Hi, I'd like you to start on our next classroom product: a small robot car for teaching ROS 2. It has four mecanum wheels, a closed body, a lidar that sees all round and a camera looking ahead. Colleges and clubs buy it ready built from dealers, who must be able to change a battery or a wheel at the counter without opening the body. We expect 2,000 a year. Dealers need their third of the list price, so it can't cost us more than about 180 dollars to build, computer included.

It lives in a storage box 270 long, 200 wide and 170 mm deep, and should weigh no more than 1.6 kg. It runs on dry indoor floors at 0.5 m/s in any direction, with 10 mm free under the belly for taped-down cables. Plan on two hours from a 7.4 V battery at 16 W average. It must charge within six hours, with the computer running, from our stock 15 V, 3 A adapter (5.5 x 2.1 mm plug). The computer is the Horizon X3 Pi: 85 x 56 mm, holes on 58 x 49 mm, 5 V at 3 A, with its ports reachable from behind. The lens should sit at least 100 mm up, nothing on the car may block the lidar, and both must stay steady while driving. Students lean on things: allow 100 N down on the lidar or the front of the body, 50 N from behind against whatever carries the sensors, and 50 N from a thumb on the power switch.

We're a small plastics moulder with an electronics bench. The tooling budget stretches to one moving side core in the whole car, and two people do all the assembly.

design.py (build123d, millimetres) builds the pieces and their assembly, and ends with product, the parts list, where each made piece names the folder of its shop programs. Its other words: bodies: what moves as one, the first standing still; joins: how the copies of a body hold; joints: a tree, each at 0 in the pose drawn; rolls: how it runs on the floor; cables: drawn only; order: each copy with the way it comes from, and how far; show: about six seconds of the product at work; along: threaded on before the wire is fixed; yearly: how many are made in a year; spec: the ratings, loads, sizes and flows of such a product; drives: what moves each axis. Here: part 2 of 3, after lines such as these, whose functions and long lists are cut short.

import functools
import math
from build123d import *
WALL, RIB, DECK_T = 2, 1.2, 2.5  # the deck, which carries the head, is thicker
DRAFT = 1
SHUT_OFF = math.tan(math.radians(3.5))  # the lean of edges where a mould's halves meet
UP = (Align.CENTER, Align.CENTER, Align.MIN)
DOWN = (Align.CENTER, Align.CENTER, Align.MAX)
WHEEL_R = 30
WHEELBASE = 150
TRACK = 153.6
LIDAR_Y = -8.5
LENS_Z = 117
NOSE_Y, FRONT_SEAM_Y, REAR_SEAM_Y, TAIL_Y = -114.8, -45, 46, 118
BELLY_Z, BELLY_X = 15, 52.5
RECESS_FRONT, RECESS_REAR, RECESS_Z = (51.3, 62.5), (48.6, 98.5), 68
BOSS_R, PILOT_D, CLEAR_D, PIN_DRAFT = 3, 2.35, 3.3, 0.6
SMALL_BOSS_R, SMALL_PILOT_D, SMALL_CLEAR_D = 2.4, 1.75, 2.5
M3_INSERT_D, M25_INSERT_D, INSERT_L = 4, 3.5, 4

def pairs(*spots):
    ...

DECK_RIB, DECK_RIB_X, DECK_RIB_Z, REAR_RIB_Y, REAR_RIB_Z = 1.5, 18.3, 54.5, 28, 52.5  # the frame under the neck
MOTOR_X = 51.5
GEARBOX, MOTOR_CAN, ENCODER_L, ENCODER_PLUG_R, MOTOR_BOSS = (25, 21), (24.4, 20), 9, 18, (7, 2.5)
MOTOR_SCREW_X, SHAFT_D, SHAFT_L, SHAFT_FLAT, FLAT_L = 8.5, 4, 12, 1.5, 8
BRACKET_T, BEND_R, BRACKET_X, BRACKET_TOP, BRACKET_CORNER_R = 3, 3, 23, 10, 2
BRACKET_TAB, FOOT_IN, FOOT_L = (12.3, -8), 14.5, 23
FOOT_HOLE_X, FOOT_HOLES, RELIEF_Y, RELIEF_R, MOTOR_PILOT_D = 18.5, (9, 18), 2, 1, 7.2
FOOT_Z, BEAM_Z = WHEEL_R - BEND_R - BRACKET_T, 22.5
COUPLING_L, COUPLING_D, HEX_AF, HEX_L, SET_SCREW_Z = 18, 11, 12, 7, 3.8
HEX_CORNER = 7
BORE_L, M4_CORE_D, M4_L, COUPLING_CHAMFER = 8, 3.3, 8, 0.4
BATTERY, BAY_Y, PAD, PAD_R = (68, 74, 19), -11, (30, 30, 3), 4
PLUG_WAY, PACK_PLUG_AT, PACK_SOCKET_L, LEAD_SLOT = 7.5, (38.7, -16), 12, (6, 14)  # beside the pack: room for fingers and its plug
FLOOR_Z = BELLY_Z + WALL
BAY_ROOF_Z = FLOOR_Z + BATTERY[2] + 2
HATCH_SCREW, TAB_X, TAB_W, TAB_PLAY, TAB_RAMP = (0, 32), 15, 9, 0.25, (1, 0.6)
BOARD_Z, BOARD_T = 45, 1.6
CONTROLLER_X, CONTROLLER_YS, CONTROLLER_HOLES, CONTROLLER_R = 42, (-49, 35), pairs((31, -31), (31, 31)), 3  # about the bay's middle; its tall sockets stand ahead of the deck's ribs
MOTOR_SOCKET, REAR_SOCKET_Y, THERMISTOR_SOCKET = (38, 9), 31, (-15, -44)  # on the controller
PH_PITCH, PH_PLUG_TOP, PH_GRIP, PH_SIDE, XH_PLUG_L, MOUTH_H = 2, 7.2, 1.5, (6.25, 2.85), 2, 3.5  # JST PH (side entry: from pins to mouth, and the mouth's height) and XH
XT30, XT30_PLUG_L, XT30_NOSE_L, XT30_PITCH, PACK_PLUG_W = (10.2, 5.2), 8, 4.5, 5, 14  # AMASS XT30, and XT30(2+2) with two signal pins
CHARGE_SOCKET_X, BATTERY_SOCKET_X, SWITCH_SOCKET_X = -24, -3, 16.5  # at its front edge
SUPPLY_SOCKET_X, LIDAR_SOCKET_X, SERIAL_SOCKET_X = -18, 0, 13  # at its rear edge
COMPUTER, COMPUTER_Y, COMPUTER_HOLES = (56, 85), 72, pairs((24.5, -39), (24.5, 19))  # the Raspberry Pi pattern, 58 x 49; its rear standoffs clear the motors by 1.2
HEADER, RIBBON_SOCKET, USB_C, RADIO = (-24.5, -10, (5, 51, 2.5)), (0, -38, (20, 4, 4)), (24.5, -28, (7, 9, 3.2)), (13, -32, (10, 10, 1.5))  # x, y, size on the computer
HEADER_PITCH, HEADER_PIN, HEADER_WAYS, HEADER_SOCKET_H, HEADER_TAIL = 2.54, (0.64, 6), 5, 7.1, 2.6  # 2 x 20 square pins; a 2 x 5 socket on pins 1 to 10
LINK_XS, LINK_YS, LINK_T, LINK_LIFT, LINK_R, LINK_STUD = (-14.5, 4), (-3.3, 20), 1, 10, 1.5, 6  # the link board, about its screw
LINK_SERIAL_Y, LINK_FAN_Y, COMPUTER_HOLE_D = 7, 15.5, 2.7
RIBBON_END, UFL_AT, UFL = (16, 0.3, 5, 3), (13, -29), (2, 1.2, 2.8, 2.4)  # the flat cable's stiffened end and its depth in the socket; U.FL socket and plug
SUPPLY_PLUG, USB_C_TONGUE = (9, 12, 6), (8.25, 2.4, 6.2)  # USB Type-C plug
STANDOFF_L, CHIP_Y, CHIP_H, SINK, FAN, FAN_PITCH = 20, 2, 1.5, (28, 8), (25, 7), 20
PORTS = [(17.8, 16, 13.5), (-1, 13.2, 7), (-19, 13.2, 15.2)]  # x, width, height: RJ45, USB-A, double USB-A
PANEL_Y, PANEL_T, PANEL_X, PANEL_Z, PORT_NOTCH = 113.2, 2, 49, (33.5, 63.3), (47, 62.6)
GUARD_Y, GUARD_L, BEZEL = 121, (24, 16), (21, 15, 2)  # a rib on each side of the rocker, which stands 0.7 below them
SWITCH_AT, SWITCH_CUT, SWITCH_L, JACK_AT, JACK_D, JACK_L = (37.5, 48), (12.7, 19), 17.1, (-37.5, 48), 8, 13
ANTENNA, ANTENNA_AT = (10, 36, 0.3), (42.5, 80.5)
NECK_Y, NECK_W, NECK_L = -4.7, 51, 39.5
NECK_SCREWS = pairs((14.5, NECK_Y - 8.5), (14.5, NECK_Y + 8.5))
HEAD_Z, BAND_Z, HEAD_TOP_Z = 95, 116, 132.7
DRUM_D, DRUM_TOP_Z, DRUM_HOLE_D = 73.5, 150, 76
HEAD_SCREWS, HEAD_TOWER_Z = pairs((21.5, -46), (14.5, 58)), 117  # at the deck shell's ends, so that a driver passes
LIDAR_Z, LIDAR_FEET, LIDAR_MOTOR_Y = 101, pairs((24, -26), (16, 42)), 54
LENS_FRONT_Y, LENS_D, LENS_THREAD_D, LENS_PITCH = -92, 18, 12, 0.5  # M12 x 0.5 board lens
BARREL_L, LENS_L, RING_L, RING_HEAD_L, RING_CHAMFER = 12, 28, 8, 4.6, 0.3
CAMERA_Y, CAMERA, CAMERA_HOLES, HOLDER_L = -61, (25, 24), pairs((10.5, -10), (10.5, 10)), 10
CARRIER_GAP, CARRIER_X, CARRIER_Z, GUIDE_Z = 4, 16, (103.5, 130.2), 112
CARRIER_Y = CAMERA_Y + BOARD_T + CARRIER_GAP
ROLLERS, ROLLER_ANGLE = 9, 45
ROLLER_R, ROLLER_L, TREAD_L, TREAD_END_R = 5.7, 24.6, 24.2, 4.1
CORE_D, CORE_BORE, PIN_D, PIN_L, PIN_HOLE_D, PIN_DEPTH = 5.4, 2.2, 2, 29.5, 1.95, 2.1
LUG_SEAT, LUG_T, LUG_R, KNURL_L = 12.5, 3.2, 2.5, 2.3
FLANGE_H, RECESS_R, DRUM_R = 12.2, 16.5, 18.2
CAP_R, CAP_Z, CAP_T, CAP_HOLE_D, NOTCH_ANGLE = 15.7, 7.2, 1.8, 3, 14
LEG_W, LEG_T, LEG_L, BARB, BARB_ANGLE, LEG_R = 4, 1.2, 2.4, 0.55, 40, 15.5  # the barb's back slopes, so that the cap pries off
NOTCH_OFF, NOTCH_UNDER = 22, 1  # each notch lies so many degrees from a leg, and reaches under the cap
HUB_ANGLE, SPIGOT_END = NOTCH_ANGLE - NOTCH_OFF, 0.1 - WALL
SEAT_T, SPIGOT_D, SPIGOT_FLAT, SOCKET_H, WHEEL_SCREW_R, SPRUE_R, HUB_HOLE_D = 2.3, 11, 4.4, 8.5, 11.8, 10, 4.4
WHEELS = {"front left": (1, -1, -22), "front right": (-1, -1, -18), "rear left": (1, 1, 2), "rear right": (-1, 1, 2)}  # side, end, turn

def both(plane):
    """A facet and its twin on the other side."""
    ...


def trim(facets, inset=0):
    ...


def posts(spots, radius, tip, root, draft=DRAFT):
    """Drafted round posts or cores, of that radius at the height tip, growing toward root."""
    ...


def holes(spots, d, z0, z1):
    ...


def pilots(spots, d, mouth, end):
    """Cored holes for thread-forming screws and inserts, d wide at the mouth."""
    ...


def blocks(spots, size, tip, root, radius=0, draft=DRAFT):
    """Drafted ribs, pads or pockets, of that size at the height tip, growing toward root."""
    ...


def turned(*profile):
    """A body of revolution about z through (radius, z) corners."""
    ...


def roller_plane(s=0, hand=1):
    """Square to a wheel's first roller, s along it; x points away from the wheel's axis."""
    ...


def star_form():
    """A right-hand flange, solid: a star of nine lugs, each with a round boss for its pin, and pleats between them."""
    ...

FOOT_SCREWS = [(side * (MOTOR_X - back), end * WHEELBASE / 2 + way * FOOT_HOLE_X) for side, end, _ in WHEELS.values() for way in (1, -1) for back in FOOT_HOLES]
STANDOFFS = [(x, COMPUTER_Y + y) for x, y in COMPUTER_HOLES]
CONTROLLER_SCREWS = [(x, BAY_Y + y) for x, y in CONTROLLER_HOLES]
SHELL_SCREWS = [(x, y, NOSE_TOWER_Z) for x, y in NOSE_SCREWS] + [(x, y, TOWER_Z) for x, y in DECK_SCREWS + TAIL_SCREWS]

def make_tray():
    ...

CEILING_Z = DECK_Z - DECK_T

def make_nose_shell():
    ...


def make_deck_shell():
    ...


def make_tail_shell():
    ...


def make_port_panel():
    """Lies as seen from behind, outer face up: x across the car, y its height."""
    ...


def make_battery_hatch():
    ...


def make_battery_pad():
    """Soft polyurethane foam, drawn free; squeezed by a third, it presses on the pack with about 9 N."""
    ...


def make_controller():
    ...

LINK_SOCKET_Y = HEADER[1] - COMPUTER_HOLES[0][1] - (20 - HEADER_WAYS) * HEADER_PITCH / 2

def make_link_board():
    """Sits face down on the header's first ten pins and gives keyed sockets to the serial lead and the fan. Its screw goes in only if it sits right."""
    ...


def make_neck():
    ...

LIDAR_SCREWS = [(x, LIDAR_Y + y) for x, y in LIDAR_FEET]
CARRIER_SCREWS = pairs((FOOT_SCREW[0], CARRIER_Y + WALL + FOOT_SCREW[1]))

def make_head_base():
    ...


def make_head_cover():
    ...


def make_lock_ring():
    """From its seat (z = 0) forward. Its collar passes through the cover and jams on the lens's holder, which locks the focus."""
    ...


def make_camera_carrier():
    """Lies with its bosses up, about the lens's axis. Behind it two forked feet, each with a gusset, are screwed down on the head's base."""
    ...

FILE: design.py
# ---- Drives and wheels
@functools.cache
def make_motor_bracket():
    """The upright stands on the gearbox's face (z = 0); the feet reach back along the motor."""
    tab_x, tab_y = BRACKET_TAB
    with BuildPart() as bracket:
        with BuildSketch() as upright:
            half = [(BRACKET_X, BRACKET_TOP), (BRACKET_X, 0), (FOOT_IN, 0), (FOOT_IN, RELIEF_Y), (tab_x, RELIEF_Y), (tab_x, tab_y)]
            Polygon(*[(-x, y) for x, y in half], *half[::-1], align=None)
            fillet([v for v in upright.vertices() if v.Y in (BRACKET_TOP, tab_y)], BRACKET_CORNER_R)
            fillet([v for v in upright.vertices() if abs(v.Y - RELIEF_Y) < 0.01], RELIEF_R)
            Circle(MOTOR_PILOT_D / 2, mode=Mode.SUBTRACT)
            with Locations(pairs((MOTOR_SCREW_X, 0))):
                Circle(CLEAR_D / 2, mode=Mode.SUBTRACT)
        extrude(amount=BRACKET_T)
        for side in (1, -1):
            x = side * (FOOT_IN + BRACKET_X) / 2
            with BuildSketch(Plane((x, 0, BRACKET_T / 2), x_dir=(1, 0, 0), z_dir=(0, -1, 0))):
                Rectangle(BRACKET_X - FOOT_IN, BRACKET_T)
            revolve(axis=Axis((0, 0, -BEND_R), (1, 0, 0)), revolution_arc=90)
            with BuildSketch(Plane((x, -BEND_R, -BEND_R), x_dir=(1, 0, 0), z_dir=(0, -1, 0))) as foot:
                Rectangle(BRACKET_X - FOOT_IN, FOOT_L - BEND_R, align=(Align.CENTER, Align.MAX))
                fillet(foot.vertices().group_by(Axis.Y)[0], BRACKET_CORNER_R)
                with Locations([(side * FOOT_HOLE_X - x, BEND_R - back) for back in FOOT_HOLES]):
                    Circle(CLEAR_D / 2, mode=Mode.SUBTRACT)
            extrude(amount=BRACKET_T)
    return bracket.part


@functools.cache
def make_coupling():
    """From the motor's end (z = 0) to the 12 mm wheel hexagon; the set screw stands on +x."""
    c, r, corner, shoulder, bore = COUPLING_CHAMFER, COUPLING_D / 2, HEX_CORNER, COUPLING_L - HEX_L, SHAFT_D / 2
    with BuildPart() as coupling:
        with BuildSketch():
            RegularPolygon(HEX_AF / 2, 6, major_radius=False)
        extrude(amount=COUPLING_L)
        add(turned((bore + c, 0), (r - c, 0), (r, c), (r, shoulder - corner + r), (corner, shoulder), (corner, COUPLING_L - corner + r), (r, COUPLING_L),
                   (bore + c, COUPLING_L), (bore, COUPLING_L - c), (bore, COUPLING_L - M4_L), (M4_CORE_D / 2, COUPLING_L - M4_L), (M4_CORE_D / 2, BORE_L + 0.8),
                   (bore - 0.1, BORE_L + 0.65), (bore - 0.1, BORE_L), (bore, BORE_L), (bore, c)), mode=Mode.INTERSECT)
        with Locations(Plane.YZ.location * Pos(0, SET_SCREW_Z)):
            Cylinder(2, r, align=UP, mode=Mode.SUBTRACT)
    return coupling.part


def polar(radius, first, count):
    return [(radius * math.cos(a), radius * math.sin(a)) for a in (math.radians(first + k * 360 / count) for k in range(count))]


def spigot(z0, z1, play=0):
    """The D-shaped spigot that centres and clocks the two flanges; its flat looks to -x."""
    with BuildPart() as made:
        add(posts([(0, 0)], SPIGOT_D / 2 + play, z0, z1))
        trim([Plane((-SPIGOT_FLAT - play, 0, 0), z_dir=(-1, 0, 0))])
    return made.part


def pin_holes(depth):
    """The pin holes in a right-hand flange's lugs, with the drill's point."""
    r = PIN_HOLE_D / 2
    hole = roller_plane(LUG_SEAT) * turned((0, -1), (r, -1), (r, depth), (0, depth + 0.6 * r))
    return [hole.rotate(Axis.Z, k * 360 / ROLLERS) for k in range(ROLLERS)]


@functools.cache
def outer_blank():
    """The right-hand outer flange as moulded. Its middle is laid out with the cap's legs on x."""
    with BuildPart() as hollow:
        add(posts([(0, 0)], RECESS_R - 0.2, WALL, FLANGE_H + 1))
        with PolarLocations(RECESS_R - 1.3, 4, 45):
            add(blocks([(0, 0)], (3.4, RIB), CAP_Z, 0), mode=Mode.SUBTRACT)
        add(blocks(pairs((RECESS_R - 0.6, 0)), (2.6, LEG_W), CAP_Z - NOTCH_UNDER, FLANGE_H + 1, 0.5).rotate(Axis.Z, NOTCH_OFF))
        add(blocks(pairs((LEG_R + 0.1 - 1.4, 0)), (2.8, LEG_W + 0.6), -0.5, WALL + 0.5))
        add([holes(polar(WHEEL_SCREW_R, 90, 3), SMALL_CLEAR_D, -1, WALL + 1), spigot(-1, WALL + 1, 0.06).rotate(Axis.Z, 90)])
    with BuildPart() as flange:
        add(star_form())
        add(hollow.part.rotate(Axis.Z, HUB_ANGLE), mode=Mode.SUBTRACT)
    return flange.part


def sprue_pocket():
    """Room in the inner flange for the stub of the outer flange's sprue."""
    return posts([(0, SPRUE_R)], 2.1, 0.6, -0.5, 10)


@functools.cache
def inner_blank():
    """The right-hand inner flange without its pin holes; in the wheel it lies turned over about x."""
    screws = polar(WHEEL_SCREW_R, -90, 3)
    with BuildPart() as hollow:
        add(posts([(0, 0)], RECESS_R - 0.2, SEAT_T, FLANGE_H + 1))
        add(blocks(pairs((LEG_R - 1.1, 0)), (3.5, LEG_W + 0.6), -0.5, SEAT_T + 0.5))
        with PolarLocations(WHEEL_SCREW_R + 0.3, 3, -90):
            add(blocks([(0, 0)], (10, RIB), SOCKET_H - 1, 0), mode=Mode.SUBTRACT)
        add(posts(screws, SMALL_BOSS_R, SOCKET_H, 0), mode=Mode.SUBTRACT)
        with BuildSketch():
            RegularPolygon(HEX_AF / 2 + 1.9, 6, major_radius=False)
        extrude(amount=SOCKET_H, taper=DRAFT, mode=Mode.SUBTRACT)
        for z, play in ((SEAT_T, 0.04), (SOCKET_H - 0.5, 0.1), (SOCKET_H + 0.1, 0.6)):
            with BuildSketch(Plane.XY.offset(z)):
                RegularPolygon(HEX_AF / 2 + play, 6, major_radius=False)
        loft(ruled=True)
        add([pilots(screws, SMALL_PILOT_D + 0.08, SOCKET_H + 0.1, -0.1), holes([(0, 0)], HUB_HOLE_D, -WALL - 1, SEAT_T + 1), sprue_pocket()])
    with BuildPart() as flange:
        add([star_form(), spigot(SPIGOT_END, 0).rotate(Axis.Z, -90 - HUB_ANGLE)])
        add(hollow.part.rotate(Axis.Z, -HUB_ANGLE), mode=Mode.SUBTRACT)
    return flange.part


def flange(blank, depth, hand):
    with BuildPart() as made:
        add(blank)
        add(pin_holes(depth), mode=Mode.SUBTRACT)
        if hand < 0:
            mirror(about=Plane.XZ, mode=Mode.REPLACE)
    return made.part


def make_outer_flange_rh():
    return flange(outer_blank(), PIN_DEPTH, 1)


def make_outer_flange_lh():
    return flange(outer_blank(), PIN_DEPTH, -1)


def make_inner_flange_rh():
    return flange(inner_blank(), LUG_T + 1, 1)


def make_inner_flange_lh():
    return flange(inner_blank(), LUG_T + 1, -1)


LEG_FACE = Plane((LEG_R, 0, 0.1), z_dir=(1, 0, SHUT_OFF))
BARB_Z = LEG_FACE.origin.Z - BARB / math.tan(math.radians(BARB_ANGLE))


@functools.cache
def make_hub_cap():
    """Lies as in the wheel, legs on x; their barbs catch under the outer flange's web."""
    root, heel = LEG_R - LEG_T, LEG_FACE.origin.Z
    with BuildPart() as legs:
        with BuildSketch(Plane.XZ):
            Polygon((root - 0.6, CAP_Z), (root, -LEG_L), (root + 0.8, -LEG_L), (LEG_R + BARB, BARB_Z - 0.25), (LEG_R + BARB, BARB_Z), (LEG_R, heel),
                    (LEG_R - SHUT_OFF * (CAP_Z - heel), CAP_Z), align=None)
            mirror(about=Plane.YZ)
        extrude(amount=LEG_W, both=True)
        add(blocks([(0, 0)], (4 * CAP_R, LEG_W - 0.3), -LEG_L, CAP_Z), mode=Mode.INTERSECT)
    with BuildPart() as cap:
        add(posts([(0, 0)], CAP_R - 0.03, CAP_Z + CAP_T, CAP_Z))
        fillet(cap.edges().group_by(Axis.Z)[-1], 0.6)
        trim(both(LEG_FACE))
        add(legs.part)
        add(holes([(0, 0)], CAP_HOLE_D, CAP_Z, CAP_Z + CAP_T), mode=Mode.SUBTRACT)
    return cap.part


@functools.cache
def make_roller_core():
    """A sleeve with a collar at its middle that keys the tread; its ends are the thrust faces."""
    r, end = CORE_D / 2, ROLLER_L / 2
    mouth = CORE_BORE / 2 + 0.009 * end
    half = [(r + 0.6, 0.8), (r + 0.2, 0.8), (r, end), (mouth + 0.2, end), (mouth, end - 0.2)]
    return turned(*half, (CORE_BORE / 2, 0), *[(x, -z) for x, z in half[::-1]])


@functools.cache
def tread_form():
    """The barrel, solid: its arc makes the wheel's outline round."""
    end = TREAD_L / 2
    with BuildPart() as form:
        with BuildSketch(Plane.XZ):
            with BuildLine():
                ThreePointArc((TREAD_END_R, -end), (ROLLER_R, 0), (TREAD_END_R, end))
                Polyline((TREAD_END_R, end), (0, end), (0, -end), (TREAD_END_R, -end))
            make_face()
        revolve(axis=Axis.Z)
        fillet(form.edges().filter_by(GeomType.CIRCLE).filter_by(lambda edge: abs(edge.radius - TREAD_END_R) < 0.01), 0.8)
    return form.part


@functools.cache
def make_roller_tread():
    with BuildPart() as tread:
        add(tread_form())
        add([make_roller_core(), holes([(0, 0)], CORE_D - 1, -ROLLER_L, ROLLER_L)], mode=Mode.SUBTRACT)
    return tread.part


PIN_PROFILE = [(0, 0), (PIN_D / 2 - 0.2, 0), (PIN_D / 2, 0.2), (PIN_D / 2, PIN_L - 0.3), (PIN_D / 2 - 0.25, PIN_L), (0, PIN_L)]


def make_roller_pin():
    """The point leads; the tail (z = 0) has a straight knurl that bites the inner flange's lug."""
    return turned(*PIN_PROFILE)


def make_gearmotor():
    """25 mm gearmotor: gearbox, can, encoder cap, and the six-way socket with its plug on +x."""
    (gear_d, gear_l), (can_d, can_l) = GEARBOX, MOTOR_CAN
    rear = -gear_l - can_l - ENCODER_L
    with BuildPart() as motor:
        add(turned((0, rear), (can_d / 2 - 1.2, rear), (can_d / 2 - 0.2, rear + 1), (can_d / 2 - 0.2, rear + ENCODER_L), (can_d / 2, rear + ENCODER_L), (can_d / 2, -gear_l),
                   (gear_d / 2, -gear_l), (gear_d / 2, -0.4), (gear_d / 2 - 0.4, 0), (MOTOR_BOSS[0] / 2, 0), (MOTOR_BOSS[0] / 2, MOTOR_BOSS[1]),
                   (SHAFT_D / 2 + 0.01, MOTOR_BOSS[1]), (SHAFT_D / 2 + 0.01, -8.1), (0, -8.1)))
        with Locations((ENCODER_PLUG_R - 6, 0, rear + ENCODER_L / 2)):
            Box(12, 14, 4.6)
        add(holes(pairs((MOTOR_SCREW_X, 0)), 3, -5, 0), mode=Mode.SUBTRACT)
    return motor.part


def make_output_shaft():
    with BuildPart() as shaft:
        r = SHAFT_D / 2 - 0.015
        add(turned((0, -8), (r, -8), (r, SHAFT_L - 0.3), (r - 0.3, SHAFT_L), (0, SHAFT_L)))
        with Locations((SHAFT_FLAT, 0, SHAFT_L - FLAT_L)):
            Box(2, SHAFT_D, FLAT_L, align=(Align.MIN, Align.CENTER, Align.MIN), mode=Mode.SUBTRACT)
    return shaft.part


def make_lidar_base():
    """On four pillars: the plate with the bearing's hub, the board and its socket, and the motor with pulley and belt."""
    with BuildPart() as base:
        with BuildSketch(Plane.XY.offset(17)):
            Circle(35.5)
            with Locations((0, LIDAR_MOTOR_Y)):
                Circle(14)
            Polygon((-24, 20), (24, 20), (14, LIDAR_MOTOR_Y), (-14, LIDAR_MOTOR_Y), align=None)
            with Locations(LIDAR_FEET):
                Circle(3.5)
        extrude(amount=4)
        add([holes(LIDAR_FEET, 5.5, 0, 17), holes([(0, 0)], 34, 7, 17), holes([(0, LIDAR_MOTOR_Y)], 24.4, 4.5, 17), holes([(0, LIDAR_MOTOR_Y)], 11, 21, 25.5)])
        with Locations((0, 4, 5.4)):
            Box(28, 48, BOARD_T, align=UP)
        with Locations((0, 22, 0.6)):
            Box(12, 10, 4.8, align=UP)
        with BuildSketch(Plane.XY.offset(22.5)):
            for grow, mode in ((1.5, Mode.ADD), (0, Mode.SUBTRACT)):
                big, small = 33.1 + grow, 5.2 + grow
                s = (big - small) / LIDAR_MOTOR_Y
                c = math.sqrt(1 - s * s)
                with BuildSketch(mode=mode):
                    Circle(big)
                    with Locations((0, LIDAR_MOTOR_Y)):
                        Circle(small)
                    Polygon((-big * c, big * s), (big * c, big * s), (small * c, LIDAR_MOTOR_Y + small * s), (-small * c, LIDAR_MOTOR_Y + small * s), align=None)
        extrude(amount=1.5)
        add([holes([(0, 0)], 25.06, 8.9, 21), holes(LIDAR_FEET, 2.5, 0, 7)], mode=Mode.SUBTRACT)
    return base.part


def make_lidar_drum():
    """The scanner's turning head; its black skin passes the laser's infrared."""
    top = DRUM_TOP_Z - LIDAR_Z
    return turned((0, 9), (12.5, 9), (12.5, 21.5), (33, 21.5), (33, 26), (DRUM_D / 2, 26), (DRUM_D / 2, top - 0.3), (DRUM_D / 2 - 0.3, top), (0, top))


def make_camera():
    """Board camera looking along z, with its M12 holder in front and the ribbon's socket behind."""
    with BuildPart() as camera:
        Box(*CAMERA, BOARD_T, align=DOWN)
        Box(16, 16, 4, align=UP)
        Cylinder(7.8, HOLDER_L, align=UP)
        with Locations((0, -2, -BOARD_T)):
            Box(18, 5, 2.5, align=DOWN)
        add([holes([(0, 0)], LENS_THREAD_D, 1.5, HOLDER_L), holes(CAMERA_HOLES, SMALL_CLEAR_D, -BOARD_T, 0)], mode=Mode.SUBTRACT)
    return camera.part


def make_lens():
    """From its front (z = 0) back: bezel, barrel, neck and thread."""
    r = LENS_D / 2
    return turned((5.9, -1.6), (6.4, -0.8), (6.6, -0.3), (8, -0.3), (8, 0), (r - 0.4, 0), (r, -0.4), (r, -7.5), (7.4, -8.2), (7.4, -BARREL_L),
                  (LENS_THREAD_D / 2, -BARREL_L), (LENS_THREAD_D / 2, -LENS_L), (0, -LENS_L), (0, -3), (5.9, -3))


def make_lens_glass():
    with BuildPart() as glass:
        with BuildSketch(Plane.XZ):
            with BuildLine():
                ThreePointArc((5.9, -1.7), (4.4, -1.1), (2.8, -0.75))
                Polyline((2.8, -0.75), (2.6, -1.2), (1.3, -1.2), (1.1, -0.8), (0, -0.7), (0, -3), (5.9, -3), (5.9, -1.7))
            make_face()
        revolve(axis=Axis.Z)
    return glass.part


USB_C_AT = Pos(COMPUTER[0] / 2, USB_C[1], BOARD_T + USB_C[2][2] / 2) * Rot(0, 0, 180)
RIBBON_AT = Pos(*RIBBON_SOCKET[:2], BOARD_T + RIBBON_SOCKET[2][2] - RIBBON_END[3])
RADIO_TOP = BOARD_T + RADIO[2][2]


def make_computer():
    """85 x 56 single-board computer: ports at +y, 40-pin header at -x with its even pins outside, USB-C and HDMI at +x, processor, camera socket and radio."""
    with BuildPart() as computer:
        with BuildSketch():
            RectangleRounded(*COMPUTER, 3)
            with Locations(COMPUTER_HOLES):
                Circle(COMPUTER_HOLE_D / 2, mode=Mode.SUBTRACT)
        extrude(amount=BOARD_T)
        mouth = COMPUTER[1] / 2 + 2.5
        for x, width, height in PORTS:
            with Locations((x, mouth - 9, BOARD_T)):
                Box(width, 18, height, align=UP)
            for z, high in [(2, 9.5)] if width > 15 else [(z, 5.4) for z in (0.8, 9.3) if z < height]:
                with Locations((x, mouth, BOARD_T + z)):
                    Box(12.2, 20, high, align=UP, mode=Mode.SUBTRACT)
        for x, y, size in ((0, CHIP_Y, (15, 15, CHIP_H)), (0, -20, (14, 10, 1)), (22.5, -8, (11, 15, 6)), HEADER, RIBBON_SOCKET, USB_C, RADIO):
            with Locations((x, y, BOARD_T)):
                Box(*size, align=UP)
        with Locations((*HEADER[:2], BOARD_T + HEADER[2][2])), GridLocations(HEADER_PITCH, HEADER_PITCH, 2, 20):
            Box(HEADER_PIN[0], *HEADER_PIN, align=UP)
        add(holes([UFL_AT], UFL[0], RADIO_TOP, RADIO_TOP + UFL[1]))
        add([USB_C_AT * make_supply_plug(-0.03), RIBBON_AT * make_camera_plug(-0.03)], mode=Mode.SUBTRACT)  # their springs grip the plugs
    return computer.part


def make_supply_plug(grow=0):
    """Right-angle USB-C plug; its tongue points along x from the socket's mouth."""
    with BuildPart() as plug:
        Box(*SUPPLY_PLUG, align=(Align.MAX, Align.CENTER, Align.CENTER))
        fillet(plug.edges().filter_by(Axis.X), 1.5)
        with BuildSketch(Plane.YZ):
            SlotOverall(USB_C_TONGUE[0] + grow, USB_C_TONGUE[1] + grow)
        extrude(amount=USB_C_TONGUE[2])
    return plug.part


def make_camera_plug(grow=0):
    """The stiffened end of the camera's 15-way flat cable, upright in its socket."""
    with BuildPart() as plug:
        Box(RIBBON_END[0] + grow, RIBBON_END[1] + grow, RIBBON_END[2], align=UP)
    return plug.part


def make_antenna_plug():
    """U.FL plug; its crimp points along x."""
    socket_d, socket_h, d, height = UFL
    with BuildPart() as plug:
        Cylinder(d / 2, height, align=UP)
        with Locations((d / 2, 0, height)):
            Box(d, 1.6, 1.4, align=DOWN)
        Cylinder(socket_d / 2 - 0.015, socket_h + 0.1, align=UP, mode=Mode.SUBTRACT)
    return plug.part


def make_header_socket():
    """Two rows of five contacts at 2.54; it stands on the link board, with its tails through it."""
    pin, length = HEADER_PIN
    with BuildPart() as socket:
        Box(2 * HEADER_PITCH, HEADER_WAYS * HEADER_PITCH, HEADER_SOCKET_H, align=UP)
        with GridLocations(HEADER_PITCH, HEADER_PITCH, 2, HEADER_WAYS):
            Cylinder(0.45, HEADER_TAIL, align=DOWN)
            with Locations((0, 0, HEADER_SOCKET_H)):
                Box(pin - 0.03, pin - 0.03, length + 0.3, align=DOWN, mode=Mode.SUBTRACT)
    return socket.part


def make_ph_plug(ways):
    """JST PH housing about its row of pins, at its height over the board."""
    with BuildPart() as plug:
        with Locations((0.55, 0, PH_PLUG_TOP)):
            Box(4.5, PH_PITCH * ways + 1.8, PH_GRIP, align=DOWN)
            Box(3, PH_PITCH * ways + 0.4, 6.4, align=DOWN)
        add(holes([(0, PH_PITCH * (k - (ways - 1) / 2)) for k in range(ways)], 0.8, 0, 5), mode=Mode.SUBTRACT)
    return plug.part


def make_side_plug(ways):
    """JST PH housing in a side-entry socket, from the socket's mouth out along z."""
    with BuildPart() as plug:
        Box(4.5, PH_PITCH * ways + 1.8, PH_GRIP, align=UP)
        Box(3.8, PH_PITCH * ways + 0.4, 3.1, align=DOWN)
    return plug.part


def make_xh_plug():
    """Two-way JST XH housing, from its socket's mouth out along y."""
    with BuildPart() as plug:
        Box(7.3, XH_PLUG_L, 5.7, align=(Align.CENTER, Align.MIN, Align.CENTER))
        Box(5.7, 4.1, 4.1, align=(Align.CENTER, Align.MAX, Align.CENTER))
    return plug.part


def xt30(length, width, inset=0):
    """The XT30 section along y; two bevels key it."""
    with BuildPart() as body:
        Box(width - 2 * inset, length, XT30[1] - 2 * inset, align=(Align.CENTER, Align.MIN, Align.CENTER))
        chamfer(body.edges().filter_by(Axis.Y).group_by(Axis.X)[-1], 1.3 - inset / 2)
    return body.part


def make_battery_plug():
    """What stands out of the controller's socket."""
    return xt30(XT30_PLUG_L, XT30[0])


def make_pack_plug():
    with BuildPart() as plug:
        add([xt30(XT30_PLUG_L, PACK_PLUG_W), Pos(0, -XT30_NOSE_L) * xt30(XT30_NOSE_L, PACK_PLUG_W, 0.6)])
    return plug.part


def make_pack_socket():
    with BuildPart() as socket:
        add(Pos(0, -PACK_SOCKET_L) * xt30(PACK_SOCKET_L, PACK_PLUG_W))
        add(Pos(0, -XT30_NOSE_L) * xt30(XT30_NOSE_L, PACK_PLUG_W, 0.615), mode=Mode.SUBTRACT)
    return socket.part


def make_heat_sink():
    side, height = SINK
    with BuildPart() as sink:
        Box(side, side, 2, align=UP)
        with Locations([(x, 0) for x in (-13.5, -6.3, -3.15, 0, 3.15, 6.3, 13.5)]):
            Box(1, side, height, align=UP)
        with Locations(pairs((FAN_PITCH / 2, 0))):
            Box(3.6, side, height, align=UP)
        add(holes(polar(FAN_PITCH / math.sqrt(2), 45, 4), SMALL_PILOT_D, 1.5, height), mode=Mode.SUBTRACT)
    return sink.part


def make_fan():
    side, height = FAN
    with BuildPart() as fan:
        with BuildSketch():
            RectangleRounded(side, side, 2)
            Circle(side / 2 - 0.9, mode=Mode.SUBTRACT)
            with PolarLocations(FAN_PITCH / math.sqrt(2), 4, 45):
                Circle(SMALL_CLEAR_D / 2 - 0.05, mode=Mode.SUBTRACT)
        extrude(amount=height)
        Cylinder(6, height - 0.5, align=UP)
        Box(side - 1, 1.5, 1, align=UP)
        with Locations((0, 0, 4)), PolarLocations(8.2, 7):
            Box(5.4, 5, 0.7, rotation=(40, 0, 0))
    return fan.part


def make_battery():
    """Four 18650 cells side by side in a sleeve, with their protection board."""
    with BuildPart() as pack:
        with BuildSketch(Plane.YZ), Locations((0, BATTERY[2] / 2)):
            SlotOverall(*BATTERY[1:])
        extrude(amount=BATTERY[0] / 2, both=True)
    return pack.part


def make_antenna():
    with BuildPart() as antenna:
        Box(*ANTENNA, align=DOWN)
    return antenna.part


def make_switch():
    with BuildPart() as switch:
        Box(*BEZEL, align=UP)
        Box(*SWITCH_CUT[::-1], 11, align=DOWN)
        Box(7.8, 4.8, SWITCH_L, align=DOWN)
        with BuildSketch(Plane.XZ):
            Polygon((-8.3, 2), (8.3, 2), (8.3, 5.1), (-8.3, 3.1), align=None)
        extrude(amount=5, both=True)
        with BuildSketch(Plane.XZ):  # the spring wings that catch behind the panel
            end = SWITCH_CUT[1] / 2
            Polygon((end, -6), (end + 0.5, -PANEL_T - 0.5), (end + 0.5, -PANEL_T), (end, -PANEL_T), align=None)
            mirror(about=Plane.YZ)
        extrude(amount=3, both=True)
    return switch.part


def make_jack():
    return turned((0, -JACK_L), (3.25, -JACK_L), (3.25, -8), (JACK_D / 2, -8), (JACK_D / 2, 0), (5, 0), (5, 2), (2.8, 2), (2.8, -7), (1, -7), (1, 0), (0, 0))


def make_hexagon(flats, height, bore):
    with BuildPart() as part:
        with BuildSketch():
            RegularPolygon(flats / 2, 6, major_radius=False)
            Circle(bore / 2, mode=Mode.SUBTRACT)
        extrude(amount=height)
    return part.part


def make_standoff(length=STANDOFF_L, stud=INSERT_L):
    with BuildPart() as standoff:
        add(make_hexagon(4.5, length, 2.5))
        add(holes([(0, 0)], 2.5, -stud, length - 8))
    return standoff.part


def make_screw(d, length, head_d, head_h, point, key=0):
    """A pan or button head screw; with a key size it has a hexagon socket, else a cross recess."""
    tip = 0.1 * d if point > d / 2 else d / 2 - point
    with BuildPart() as screw:
        add(turned((0, -length), (tip, -length), (d / 2, point - length), (d / 2, 0), (head_d / 2, 0), (head_d / 2, head_h * (0.15 if key else 0.55)),
                   (head_d * 0.42, head_h * (0.55 if key else 0.85)), (head_d * (0.22 if key else 0.32), head_h), (0, head_h)))
        with BuildSketch(Plane.XY.offset(head_h)):
            if key:
                RegularPolygon(key / 2, 6, major_radius=False)
            else:
                Rectangle(head_d / 2, d / 5)
                Rectangle(d / 5, head_d / 2)
        extrude(amount=-0.55 * head_h, mode=Mode.SUBTRACT)
    return screw.part


def make_set_screw():
    with BuildPart() as screw:
        add(turned((0, -4), (1.55, -4), (2, -3.5), (2, 0), (0, 0)))
        with BuildSketch():
            RegularPolygon(1, 6, major_radius=False)
        extrude(amount=-1.6, mode=Mode.SUBTRACT)
    return screw.part


def make_insert(d, outside):
    return turned((d / 2, -INSERT_L), (outside / 2, -INSERT_L), (outside / 2, 0), (d / 2, 0))


# ---- Places
def hand_of(wheel):
    """1 for a right-hand wheel: the top rollers point at the car's middle."""
    side, end, _ = WHEELS[wheel]
    return -side * end


def motor_at(wheel):
    side, end, _ = WHEELS[wheel]
    return Plane((side * MOTOR_X, end * WHEELBASE / 2, WHEEL_R), x_dir=(0, -1, 0), z_dir=(side, 0, 0)).location


def bracket_at(wheel):
    return motor_at(wheel) * Rot(0, 0, 180 if WHEELS[wheel][0] > 0 else 0)


def wheel_at(wheel):
    side, end, turn = WHEELS[wheel]
    up = Vector(0, 0, 1).rotate(Axis.X, turn)
    return Plane((side * TRACK / 2, end * WHEELBASE / 2, WHEEL_R), x_dir=up, z_dir=(side, 0, 0)).location


def hub_at(wheel):
    return wheel_at(wheel) * Rot(0, 0, hand_of(wheel) * HUB_ANGLE)


def coupling_at(wheel):
    return hub_at(wheel) * Pos(0, 0, -SEAT_T - COUPLING_L)


def roller_at(wheel, k):
    return wheel_at(wheel) * Rot(0, 0, k * 360 / ROLLERS) * roller_plane(0, hand_of(wheel)).location


def way_of(place, local=(0, 0, 1)):
    return [round(v, 5) for v in (place * Pos(*local)).position - place.position]


OVER = Rot(180, 0, 0)
RIGHT_HAND, LEFT_HAND = ([w for w in WHEELS if hand_of(w) == hand] for hand in (1, -1))
ALL_ROLLERS = [(wheel, k) for wheel in WHEELS for k in range(ROLLERS)]
PANEL_AT = Plane((0, PANEL_Y, 0), x_dir=(-1, 0, 0), z_dir=(0, 1, 0)).location
CAMERA_AT = Plane((0, CAMERA_Y, LENS_Z), x_dir=(1, 0, 0), z_dir=(0, -1, 0)).location
LENS_AT = CAMERA_AT * Pos(0, 0, CAMERA_Y - LENS_FRONT_Y)
BOARD_TOP = BOARD_Z + BOARD_T
FRONT_EDGE_Y, REAR_EDGE_Y, REAR_ROW_Y, MOUTH_Z = BAY_Y + CONTROLLER_YS[0], BAY_Y + CONTROLLER_YS[1], BAY_Y + REAR_SOCKET_Y, BOARD_TOP + MOUTH_H
PACK_PAIR_AT = Pos(*PACK_PLUG_AT, FLOOR_Z + PACK_PLUG_W / 2) * Rot(0, -90, 0)
COMPUTER_AT = Pos(0, COMPUTER_Y, BOARD_Z)
LINK_SCREW = STANDOFFS[1]
LINK_AT = Pos(*LINK_SCREW, BOARD_TOP + LINK_LIFT + LINK_T) * Rot(0, 180, 0)
ANTENNA_Z = RECESS_Z - WALL
SINK_AT = Pos(0, COMPUTER_Y + CHIP_Y, BOARD_TOP + CHIP_H)


def link_plug_at(y):
    """A plug in one of the link board's side-entry sockets, its wires toward the car's middle."""
    return LINK_AT * Pos(LINK_XS[0], y, LINK_T + PH_SIDE[1]) * Rot(0, -90, 0)


if __name__ == "__main__":
    outer_rh, outer_lh, inner_rh, inner_lh = make_outer_flange_rh(), make_outer_flange_lh(), make_inner_flange_rh(), make_inner_flange_lh()
    gearmotor, output_shaft, pin, set_screw, standoff = make_gearmotor(), make_output_shaft(), make_roller_pin(), make_set_screw(), make_standoff()
    m3, m4, m25 = make_screw(3, 6, 5.7, 1.65, 0.36, 2), make_screw(4, 10, 7.6, 2.2, 0.48, 2.5), make_screw(2.5, 8, 5, 2.1, 0.3)
    tapping, small, small_long = make_screw(2.9, 9.5, 5.5, 2.4, 2.3), make_screw(2.2, 6.5, 4.2, 1.8, 1.76), make_screw(2.2, 9.5, 4.2, 1.8, 1.76)
    m3_insert, m25_insert = make_insert(3, M3_INSERT_D), make_insert(2.5, M25_INSERT_D)
    assembly = Compound(children=[
        Location() * make_tray(),  # Tray-1
        Location() * make_nose_shell(),  # Nose shell-1
        Location() * make_deck_shell(),  # Deck shell-1
        Location() * make_tail_shell(),  # Tail shell-1
        PANEL_AT * make_port_panel(),  # Port panel-1
        Location() * make_battery_hatch(),  # Battery hatch-1
        Pos(0, BAY_Y, BAY_ROOF_Z - PAD[2]) * make_battery_pad(),  # Battery pad-1
        Pos(0, BAY_Y, FLOOR_Z) * make_battery(),  # Battery-1
        Pos(0, BAY_Y, BOARD_Z) * make_controller(),  # Controller-1
        COMPUTER_AT * make_computer(),  # Computer-1
        COMPUTER_AT * USB_C_AT * make_supply_plug(),  # Supply plug-1

        COMPUTER_AT * RIBBON_AT * make_camera_plug(),  # Camera plug-1
        COMPUTER_AT * Pos(*UFL_AT, RADIO_TOP) * make_antenna_plug(),  # Antenna plug-1
        LINK_AT * make_link_board(),  # Link board-1
        LINK_AT * Pos(0, LINK_SOCKET_Y, LINK_T) * make_header_socket(),  # Header socket-1
        Pos(*LINK_SCREW, BOARD_TOP) * make_standoff(LINK_LIFT, LINK_STUD),  # Link standoff-1
        SINK_AT * make_heat_sink(),  # Heat sink-1
        SINK_AT * Pos(0, 0, SINK[1]) * make_fan(),  # Fan-1
        Pos(*ANTENNA_AT, ANTENNA_Z) * make_antenna(),  # Antenna-1
        PANEL_AT * Pos(-SWITCH_AT[0], SWITCH_AT[1], PANEL_T) * Rot(0, 0, 90) * make_switch(),  # Power switch-1
        PANEL_AT * Pos(-JACK_AT[0], JACK_AT[1], PANEL_T) * make_jack(),  # Charge socket-1
        PANEL_AT * Pos(-JACK_AT[0], JACK_AT[1], -4) * Rot(0, 0, 30) * make_hexagon(13, 4, JACK_D),  # Socket nut-1
        Location() * make_neck(),  # Neck-1
        Location() * make_head_base(),  # Head base-1
        Location() * make_head_cover(),  # Head cover-1
        Pos(0, LIDAR_Y, LIDAR_Z) * make_lidar_base(),  # Lidar base-1
        Pos(0, LIDAR_Y, LIDAR_Z) * make_lidar_drum(),  # Lidar drum-1
        CAMERA_AT * Pos(0, 0, CAMERA_Y - CARRIER_Y) * make_camera_carrier(),  # Camera carrier-1
        CAMERA_AT * make_camera(),  # Camera-1
        CAMERA_AT * Pos(0, 0, HOLDER_L) * make_lock_ring(),  # Lock ring-1
        LENS_AT * make_lens(),  # Lens-1
        LENS_AT * make_lens_glass(),  # Lens glass-1
        *[motor_at(w) * gearmotor for w in WHEELS],  # Gearmotor
        *[coupling_at(w) * Pos(0, 0, MOTOR_X - TRACK / 2 + SEAT_T + COUPLING_L) * output_shaft for w in WHEELS],  # Output shaft
        *[Pos(side * MOTOR_SOCKET[0], BAY_Y + end * MOTOR_SOCKET[1], BOARD_TOP) * Rot(0, 0, 90 - 90 * side) * make_ph_plug(6) for side, end, _ in WHEELS.values()],  # Motor plug
        Pos(LIDAR_SOCKET_X, REAR_ROW_Y, BOARD_TOP) * Rot(0, 0, -90) * make_ph_plug(5),  # Lidar plug-1
        Pos(SERIAL_SOCKET_X, REAR_ROW_Y, BOARD_TOP) * Rot(0, 0, -90) * make_ph_plug(3),  # Serial plug-1
        link_plug_at(LINK_SERIAL_Y) * make_side_plug(3),  # Link plug-1
        link_plug_at(LINK_FAN_Y) * make_side_plug(2),  # Fan plug-1
        Pos(THERMISTOR_SOCKET[0], BAY_Y + THERMISTOR_SOCKET[1], BOARD_TOP) * Rot(0, 0, -90) * make_ph_plug(2),  # Thermistor plug-1
        Pos(SUPPLY_SOCKET_X, REAR_EDGE_Y, MOUTH_Z) * make_xh_plug(),  # Power plug-1
        Pos(CHARGE_SOCKET_X, FRONT_EDGE_Y, MOUTH_Z) * Rot(0, 0, 180) * make_xh_plug(),  # Power plug-2
        Pos(BATTERY_SOCKET_X, FRONT_EDGE_Y - 0.1, MOUTH_Z) * Rot(0, 0, 180) * make_battery_plug(),  # Battery plug-1
        PACK_PAIR_AT * make_pack_socket(),  # Pack socket-1
        PACK_PAIR_AT * make_pack_plug(),  # Pack plug-1
        *[bracket_at(w) * make_motor_bracket() for w in WHEELS],  # Motor bracket
        *[coupling_at(w) * make_coupling() for w in WHEELS],  # Coupling
        *[coupling_at(w) * Pos(SHAFT_FLAT + 4, 0, SET_SCREW_Z) * Rot(0, 90, 0) * set_screw for w in WHEELS],  # Set screw, thread lock
        *[wheel_at(w) * outer_rh for w in RIGHT_HAND],  # Outer flange RH
        *[wheel_at(w) * outer_lh for w in LEFT_HAND],  # Outer flange LH
        *[wheel_at(w) * OVER * inner_rh for w in RIGHT_HAND],  # Inner flange RH
        *[wheel_at(w) * OVER * inner_lh for w in LEFT_HAND],  # Inner flange LH
        *[hub_at(w) * make_hub_cap() for w in WHEELS],  # Hub cap
        *[roller_at(w, k) * make_roller_core() for w, k in ALL_ROLLERS],  # Roller core
        *[roller_at(w, k) * make_roller_tread() for w, k in ALL_ROLLERS],  # Roller tread
        *[roller_at(w, k) * Pos(0, 0, LUG_SEAT + PIN_DEPTH - PIN_L) * pin for w, k in ALL_ROLLERS],  # Roller pin
        *[hub_at(w) * Pos(0, 0, WALL - 0.1) * m4 for w in WHEELS],  # Wheel screw, thread lock
        *[hub_at(w) * Pos(x, y, WALL) * small_long for w in WHEELS for x, y in polar(WHEEL_SCREW_R, 90 * hand_of(w), 3)],  # Flange screw
        *[motor_at(w) * Pos(x, y, BRACKET_T) * m3 for w in WHEELS for x, y in pairs((MOTOR_SCREW_X, 0))],  # Motor screw, thread lock
        *[Pos(x, y, FOOT_Z + BRACKET_T) * m3 for x, y in FOOT_SCREWS],  # Bracket screw, nylon patch
        *[Pos(x, y, FOOT_Z) * m3_insert for x, y in FOOT_SCREWS],  # Insert M3
        Pos(*HATCH_SCREW, FLOOR_Z) * OVER * m3_insert,  # Insert M3-17
        Pos(*HATCH_SCREW, BELLY_Z) * OVER * m3,  # Hatch screw-1
        *[Pos(x, y, BOARD_Z - STANDOFF_L) * m25_insert for x, y in STANDOFFS],  # Insert M2.5
        *[Pos(x, y, BOARD_Z - STANDOFF_L) * standoff for x, y in STANDOFFS],  # Standoff
        *[Pos(x, y, BOARD_TOP + (LINK_LIFT + LINK_T if (x, y) == LINK_SCREW else 0)) * m25 for x, y in STANDOFFS],  # Computer screw, nylon patch
        *[Pos(x, y, BOARD_TOP) * small for x, y in CONTROLLER_SCREWS],  # Controller screw
        *[SINK_AT * Pos(x, y, SINK[1] + FAN[1]) * make_screw(2.2, 13, 4.2, 1.8, 1.76) for x, y in polar(FAN_PITCH / math.sqrt(2), 45, 2)],  # Fan screw
        *[Pos(x, y, z - WALL) * OVER * tapping for x, y, z in SHELL_SCREWS],  # Shell screw
        *[Pos(x, y, CEILING_Z) * OVER * tapping for x, y in NECK_SCREWS],  # Neck screw
        *[Pos(x, y, HEAD_Z + WALL) * tapping for x, y in NECK_SCREWS],  # Base screw
        *[Pos(x, y, HEAD_TOWER_Z - WALL) * OVER * tapping for x, y in HEAD_SCREWS],  # Cover screw
        *[Pos(x, y, LIDAR_Z - WALL) * OVER * m25 for x, y in LIDAR_SCREWS],  # Lidar screw, nylon patch
        *[CAMERA_AT * Pos(x, y) * small for x, y in CAMERA_HOLES],  # Camera screw
        *[Pos(x, y, CARRIER_Z[0] + WALL) * small for x, y in CARRIER_SCREWS],  # Carrier screw
    ])


# ---- The product
def copies(name, count, first=1):
    return [f"{name}-{first + k}" for k in range(count)]


def flange_of(which, wheel):
    hand, wheels = ("RH", RIGHT_HAND) if hand_of(wheel) > 0 else ("LH", LEFT_HAND)
    return f"{which} flange {hand}-{wheels.index(wheel) + 1}"


def put(names, way=None, travel=None):
    return {"put": [names] if isinstance(names, str) else names, **({"from": list(way), "travel": travel} if way else {})}


def moulded(folder, material="ABS", finish="#2e2e30 plastic", **more):
    return {"folder": folder, "material": material, "finish": finish, **more}


def tapped(d, pitch, spots, z0, z1, male=False):
    return [{"male": male, "d": d, "pitch": pitch, "from": [x, y, z0], "to": [x, y, z1]} for x, y in spots]


def lead(d, colour, *corners):
    """A cable along straight runs, with a bend of 3.5 diameters' radius at each corner."""
    run = [Vector(corner) for corner in corners]
    ways = [(b - a).normalized() for a, b in zip(run, run[1:])]
    through = [(run[0], ways[0])]
    for corner, before, after in zip(run[1:], ways, ways[1:]):
        back = max(3.5 * d, 1.5) * math.tan(math.radians(before.get_angle(after)) / 2)
        through += [(corner - before * back, before), (corner + after * back, after)]
    through.append((run[-1], ways[-1]))
    return {"d": d, "finish": f"{colour} plastic", "through": [["chassis", [round(v, 2) for v in at], [round(v, 3) for v in way]] for at, way in through]}


def motor_lead(side, end, k, colour):
    """One of a motor's six wires, k ways from the middle: from the controller, under a rib of the deck, to the plug on the encoder's cap."""
    x, y = side * MOTOR_SOCKET[0], BAY_Y + end * MOTOR_SOCKET[1] + PH_PITCH * k
    plug_x, plug_y, plug_z = side * MOTOR_PLUG[0], end * WHEELBASE / 2 - MOTOR_PLUG[1], WHEEL_R + PH_PITCH * k
    lane, high, loop = side * (LANE_X + 1.4 * k * end), LOOM_Z, 1.8 * k
    over_motor = [(lane, -31.5, high), (lane, -36, DECK_RIB_Z - 1), (lane, -42, DECK_RIB_Z - 1), (lane, -47, high), (lane, -62, high), (side * (20 - loop), -72, high),
                  (plug_x, -88, high - 1 - loop), (plug_x, plug_y - 8.5 + loop, 50 - loop), (plug_x, plug_y - 8.5 + loop, plug_z)]
    under_computer = [(lane, 10, high), (x + side * (loop + 1), 21, MOUTH_Z + 1), (x + side * (loop + 1), 28, MOUTH_Z - 1), (x + side * loop, 42, plug_z + 2), (plug_x, 45, plug_z)]
    return lead(1.1, colour, (x, y, PLUG_TOP), (x, y, high), (lane, y, high), *(over_motor if end < 0 else under_computer), (plug_x, plug_y, plug_z))


def battery_leads(k, colour):
    """One pole: from the pack to its plug, and from the socket beside it through the bay's front wall, in a loop of slack, to the controller."""
    (x, y), z, socket_x = PACK_PLUG_AT, FLOOR_Z + XT30[0] / 2 + k * XT30_PITCH / 2, BATTERY_SOCKET_X + k * XT30_PITCH / 2
    high, loop_y = SLOT_WAY_Z + 1.5 * k, FRONT_EDGE_Y - 19 + 1.5 * k
    return [lead(2.3, colour, (BATTERY[0] / 2 + 1.2, BAY_Y + 18, z + 4.5), (x, y + XT30_PLUG_L + 7, z), (x, y + XT30_PLUG_L, z)),
            lead(2.3, colour, (x, y - PACK_SOCKET_L, z), (x, y - PACK_SOCKET_L - 4, z), (x, -44, high), (x, -55 + k / 2, high), (x - 3, -68 + k / 2, high + 13),
                 (24, loop_y, MOUTH_Z + 1.3 * k - 2), (socket_x, loop_y, MOUTH_Z), (socket_x, FRONT_EDGE_Y - XT30_PLUG_L, MOUTH_Z))]


def thermistor_leads(k):
    """One wire of the pack's thermistor, along the battery's leads."""
    x, y, z = PACK_PLUG_AT[0] + 0.6 * k, PACK_PLUG_AT[1], FLOOR_Z + PACK_PLUG_W - 2
    socket_x, socket_y, high, across_y = THERMISTOR_SOCKET[0] - k * PH_PITCH / 2, BAY_Y + THERMISTOR_SOCKET[1], LOOM_Z, FRONT_EDGE_Y - 3 - 0.6 * k
    return [lead(0.9, "yellow", (BATTERY[0] / 2 + 0.5, BAY_Y + 18, z + 4 - k), (x, y + XT30_PLUG_L + 7, z), (x, y + XT30_PLUG_L, z)),
            lead(0.9, "yellow", (x, y - PACK_SOCKET_L, z), (x, y - PACK_SOCKET_L - 3, z), (x, -43, SLOT_WAY_Z + 4), (x, -55, SLOT_WAY_Z + 4), (x, across_y, 46),
                 (x, across_y, 55.5), (0, across_y, 55.5), (socket_x, across_y, high), (socket_x, socket_y, high), (socket_x, socket_y, PLUG_TOP))]


def link_wire(y, k, out):
    """The last corner and the end of a wire that enters a plug on the link board, k beside its middle."""
    return [tuple((link_plug_at(y) * Pos(0, k, PH_GRIP + s)).position) for s in (out, 0)]


def flank_lead(d, colour, x, depth, turn_y, over, z, end):
    """From the controller's front edge, over the other leads, along a flank outside the towers, to a terminal on the port panel."""
    flank = math.copysign(FLANK_WAY_X, end[0])
    return lead(d, colour, (x, FRONT_EDGE_Y + depth, MOUTH_Z), (x, turn_y, MOUTH_Z), ((x + flank) / 2, turn_y, over), (flank, turn_y, z), (flank, REAR_SEAM_Y + 2, z),
                (end[0], WHEELBASE / 2, end[2]), end)


# Cable ways
PLUG_TOP, LOOM_Z, LANE_X, FLANK_WAY_X = BOARD_TOP + PH_PLUG_TOP, 58.3, 26.7, 57
MOTOR_WIRES = ("red", "black", "yellow", "green", "blue", "white")  # motor +, ground, B, A, 3.3 V, motor -
SLOT_WAY_Z, UNDER_RIB_Z = 32.5, REAR_RIB_Z - 0.7
SWITCH_TAGS_Y, JACK_TAGS_Y = PANEL_Y + PANEL_T - SWITCH_L, PANEL_Y + PANEL_T - JACK_L
RIBBON_Y, PLUG_X, PLUG_Y = COMPUTER_Y + RIBBON_SOCKET[1], COMPUTER[0] / 2 + SUPPLY_PLUG[0] / 2, COMPUTER_Y + USB_C[1] - SUPPLY_PLUG[1] / 2
RIBBON_TOP, UFL_TOP = BOARD_Z + RIBBON_AT.position.Z + RIBBON_END[2], BOARD_Z + RADIO_TOP + UFL[3]
MOTOR_PLUG = (MOTOR_X - GEARBOX[1] - MOTOR_CAN[1] - ENCODER_L / 2, ENCODER_PLUG_R)
# The head's two leads hang 140 out of the deck, so that the top can lie beside the car; they fold into the frame of ribs under the neck
CAMERA_FOLD = [(0, 24.5, UNDER_RIB_Z), (0, 24.5, 59), (0, 12, 59), (0, 6, 53.4), (0, -35, 53.4), (0, -35, 56.5), (0, 4, 56.5), (0, 4, 59.6), (0, NECK_Y, 59.6)]
LIDAR_FOLD = [(LIDAR_SOCKET_X, REAR_ROW_Y, 57.4), (-11, 15, 57.4), (-12, 6, 52), (-12, -32, 52), (5, -32, 52), (5, 8, 52), (14, 8, 52), (14, NECK_Y, 53), (9.2, NECK_Y, 59)]

ABOVE, BENEATH, AHEAD, BEHIND = (0, 0, 1), (0, 0, -1), (0, -1, 0), (0, 1, 0)
GEARMOTOR = "25 mm DC gear motor 7.4 V 20:1 467 rpm 0.041 N m with Hall encoder and suppression capacitor"
LIDAR = "360 degree triangulating lidar 5 V 2 W 8 m, with motor, belt and encoder"
LENS = "M12 x 0.5 board lens 3.6 mm"
SET_SCREW, WHEEL_SCREW, MOTOR_SCREW = (f"{name} screw, thread lock" for name in ("Set", "Wheel", "Motor"))
BRACKET_SCREW, LIDAR_SCREW, COMPUTER_SCREW = (f"{name} screw, nylon patch" for name in ("Bracket", "Lidar", "Computer"))  # liquid thread lock would crack ABS

bodies, joints, drives, joins, drive_steps, wheel_steps = {"chassis": []}, [], [], [], [], []
for n, (wheel, (side, end, _)) in enumerate(WHEELS.items(), 1):
    name, out, first = f"{wheel} wheel", (side, 0, 0), (n - 1) * ROLLERS + 1
    outer, inner, flange_screws = flange_of("Outer", wheel), flange_of("Inner", wheel), copies("Flange screw", 3, 3 * n - 2)
    bodies[name] = [f"{piece}-{n}" for piece in ("Output shaft", "Coupling", SET_SCREW, WHEEL_SCREW, "Hub cap")] + [outer, inner, *flange_screws, *copies("Roller pin", ROLLERS, first)]
    joints.append({"name": name, "type": "hinge", "on": "chassis", "moves": name, "at": [side * MOTOR_X, end * WHEELBASE / 2, WHEEL_R], "axis": [1, 0, 0]})
    drives.append({"joint": name, "by": [f"Gearmotor-{n}", f"Output shaft-{n}"], "rated": 0.041, "peak": 0.086, "speed": 2802, "brake": False})
    joins.append([f"Hub cap-{n}", outer, "snap"])
    steps = [put(inner), put(outer, out, 20)]
    for k in range(ROLLERS):
        roller, place = f"{wheel} roller {k + 1}", roller_at(wheel, k)
        core, tread, pin_name = (f"Roller {piece}-{first + k}" for piece in ("core", "tread", "pin"))
        bodies[roller] = [core, tread]
        joints.append({"name": roller, "type": "hinge", "on": name, "moves": roller, "at": list(place.position), "axis": way_of(place)})
        joins += [[tread, core, "overmould"], [pin_name, inner, "press"], [pin_name, outer, "press"]]
        steps += [{"group": roller, "steps": [put(core), put(tread, way_of(place), 26)]}, put(f"@{roller}", way_of(place, (1, 0, 0)), 20), put(pin_name, way_of(place, (0, 0, -1)), 36)]
    drive_steps += [{"group": f"{wheel} drive", "steps": [
        put([f"Gearmotor-{n}", f"Output shaft-{n}"]), put(f"Motor bracket-{n}", out, 40), put(copies(MOTOR_SCREW, 2, 2 * n - 1), out, 20),
        put(f"Coupling-{n}", out, 15), put(f"{SET_SCREW}-{n}", way_of(coupling_at(wheel), (1, 0, 0)), 12)]},
        put(f"@{wheel} drive", ABOVE, 45), put(copies(BRACKET_SCREW, 4, 4 * n - 3), ABOVE, 30)]
    steps.append(put(flange_screws, out, 22))  # last, when the pins have lined the flanges up
    wheel_steps += [{"group": name, "steps": steps}, put(f"@{name}", out, 25), put(f"{WHEEL_SCREW}-{n}", out, 25), put(f"Hub cap-{n}", out, 20)]
bodies["lidar drum"] = ["Lidar drum-1"]
joints.append({"name": "lidar", "type": "hinge", "on": "chassis", "moves": "lidar drum", "at": [0, LIDAR_Y, LIDAR_Z + 15], "axis": [0, 0, 1]})
drives.append({"joint": "lidar", "by": ["Lidar base-1", "Lidar drum-1"], "rated": 0.01, "peak": 0.03, "speed": 2520, "brake": False})

product = {
    "name": "Mecanum wheel ROS robot car with lidar and camera",
    "yearly": 2000,
    "pieces": {
        "Tray": moulded("tray"),
        "Nose shell": moulded("nose_shell"),
        "Deck shell": moulded("deck_shell"),
        "Tail shell": moulded("tail_shell"),
        "Port panel": moulded("port_panel"),
        "Battery hatch": moulded("battery_hatch"),
        "Neck": moulded("neck"),
        "Head base": moulded("head_base"),
        "Head cover": moulded("head_cover"),
        "Camera carrier": moulded("camera_carrier"),
        "Hub cap": moulded("hub_cap"),
        "Outer flange RH": moulded("outer_flange_rh", "PA6"),
        "Outer flange LH": moulded("outer_flange_lh", "PA6"),
        "Inner flange RH": moulded("inner_flange_rh", "PA6"),
        "Inner flange LH": moulded("inner_flange_lh", "PA6"),
        "Roller core": moulded("roller_core", "PA6"),
        "Roller tread": moulded("roller_tread", "TPU", "#242426 plastic"),
        "Battery pad": {"folder": "battery_pad", "material": "foam", "finish": "dark grey foam"},
        "Motor bracket": {"folder": "motor_bracket", "material": "aluminium 5052-H32", "finish": "aluminium"},
        "Coupling": {"folder": "coupling", "material": "brass C360", "finish": "brass"},
        "Lock ring": {"folder": "lock_ring", "material": "aluminium 6061-T6", "finish": "#29292b anodised"},
        "Roller pin": {"folder": "roller_pin", "material": "bolt steel 23MnB4", "finish": "blackened steel"},
        "Controller": {"folder": "controller", "material": "FR4", "finish": "green plastic"},
        "Link board": {"folder": "link_board", "material": "FR4", "finish": "green plastic"},
        "Gearmotor": {"bought": GEARMOTOR, "finish": "steel", "material": "steel", "grams": 63, "threads": tapped(3, 0.5, pairs((MOTOR_SCREW_X, 0)), 0, -5)},
        "Output shaft": {"bought": GEARMOTOR, "finish": "steel", "material": "steel", "grams": 1.9},
        "Lidar base": {"bought": LIDAR, "finish": "black plastic", "material": "PC", "grams": 105, "threads": tapped(2.5, 0.45, LIDAR_FEET, 0, 7)},
        "Lidar drum": {"bought": LIDAR, "finish": "#333335 plastic", "material": "PC", "grams": 65},
        "Camera": {"bought": "2 MP MIPI board camera 3.3 V 0.3 W with M12 holder", "finish": "black plastic", "grams": 6,
                   "threads": tapped(LENS_THREAD_D, LENS_PITCH, [(0, 0)], HOLDER_L, 1.5)},
        "Lens": {"bought": LENS, "finish": "#29292b paint", "material": "aluminium", "grams": 7, "threads": tapped(LENS_THREAD_D, LENS_PITCH, [(0, 0)], -BARREL_L, -LENS_L, True)},
        "Lens glass": {"bought": LENS, "finish": "dark grey glass", "material": "glass", "grams": 1},
        "Computer": {"bought": "Horizon X3 Pi single-board computer 5 V 3 A", "finish": "green plastic", "material": "FR4", "grams": 45},
        "Supply plug": {"bought": "right-angle USB-C plug on its lead, 5 V 3 A", "finish": "black plastic", "grams": 2},
        **{f"{name} plug": {"bought": f"JST {housing} plug on its lead", "finish": "white plastic", "grams": 0.3}
           for name, housing in (("Motor", "PHR-6"), ("Lidar", "PHR-5"), ("Serial", "PHR-3"), ("Link", "PHR-3"), ("Power", "XHP-2"), ("Fan", "PHR-2"), ("Thermistor", "PHR-2"))},
        **{name: {"bought": f"{kind} plug on its lead, 15 A", "finish": "yellow plastic", "grams": 1}
           for name, kind in (("Battery plug", "XT30U-F"), ("Pack socket", "XT30(2+2)-M"), ("Pack plug", "XT30(2+2)-F"))},
        "Camera plug": {"bought": "stiffened plug end of a flat cable, 15 ways at 1.0, 250 long", "finish": "blue plastic", "grams": 0.1},
        "Antenna plug": {"bought": "U.FL plug on its lead", "finish": "brass", "grams": 0.1},
        "Header socket": {"bought": "pin socket 2 x 5 at 2.54, 7.1 high", "finish": "black plastic", "grams": 0.7},
        "Heat sink": {"bought": "heat sink 28 x 28 x 8 with thermal tape", "finish": "aluminium", "material": "aluminium", "grams": 10},
        "Fan": {"bought": "fan 25 x 25 x 7, 5 V 0.5 W", "finish": "black plastic", "grams": 5},
        "Battery": {"bought": "Li-ion pack 2S2P 18650, 7.4 V 5.2 Ah 10 A, with protection board and 10k thermistor", "finish": "blue plastic", "grams": 195},
        "Antenna": {"bought": "self-adhesive 2.4 GHz flexible antenna with U.FL lead", "finish": "black plastic", "grams": 1},
        "Power switch": {"bought": "SWITCH rocker", "finish": "black plastic"},
        "Charge socket": {"bought": "JACK 5.5x2.1"},
        "Socket nut": {"bought": "ISO4035 M8x1"},
        "Standoff": {"bought": "hexagon standoff M2.5 x 20, male and female", "finish": "brass", "material": "brass", "grams": 2.7,
                     "threads": tapped(2.5, 0.45, [(0, 0)], STANDOFF_L, STANDOFF_L - 8) + tapped(2.5, 0.45, [(0, 0)], 0, -INSERT_L, True)},
        "Link standoff": {"bought": "hexagon standoff M2.5 x 10, male and female", "finish": "brass", "material": "brass", "grams": 1.3,
                          "threads": tapped(2.5, 0.45, [(0, 0)], LINK_LIFT, LINK_LIFT - 8) + tapped(2.5, 0.45, [(0, 0)], 0, -LINK_STUD, True)},
        "Insert M3": {"bought": "INSERT M3x4"},
        "Insert M2.5": {"bought": "INSERT M2.5x4"},
        SET_SCREW: {"bought": "ISO4026 M4x4"},
        WHEEL_SCREW: {"bought": "ISO7380 M4x10", "finish": "blackened steel"},
        **{name: {"bought": "ISO7380 M3x6"} for name in (MOTOR_SCREW, BRACKET_SCREW, "Hatch screw")},
        **{name: {"bought": "ISO7045 M2.5x8"} for name in (COMPUTER_SCREW, LIDAR_SCREW)},
        **{name: {"bought": "TAPPING 2.9x9.5"} for name in ("Shell screw", "Neck screw", "Base screw", "Cover screw")},
        **{name: {"bought": "TAPPING 2.2x6.5"} for name in ("Controller screw", "Camera screw", "Carrier screw")},
        "Flange screw": {"bought": "TAPPING 2.2x9.5"},
        "Fan screw": {"bought": "TAPPING 2.2x13"},
    },
    "bodies": bodies,
    "joints": joints,
    "drives": drives,
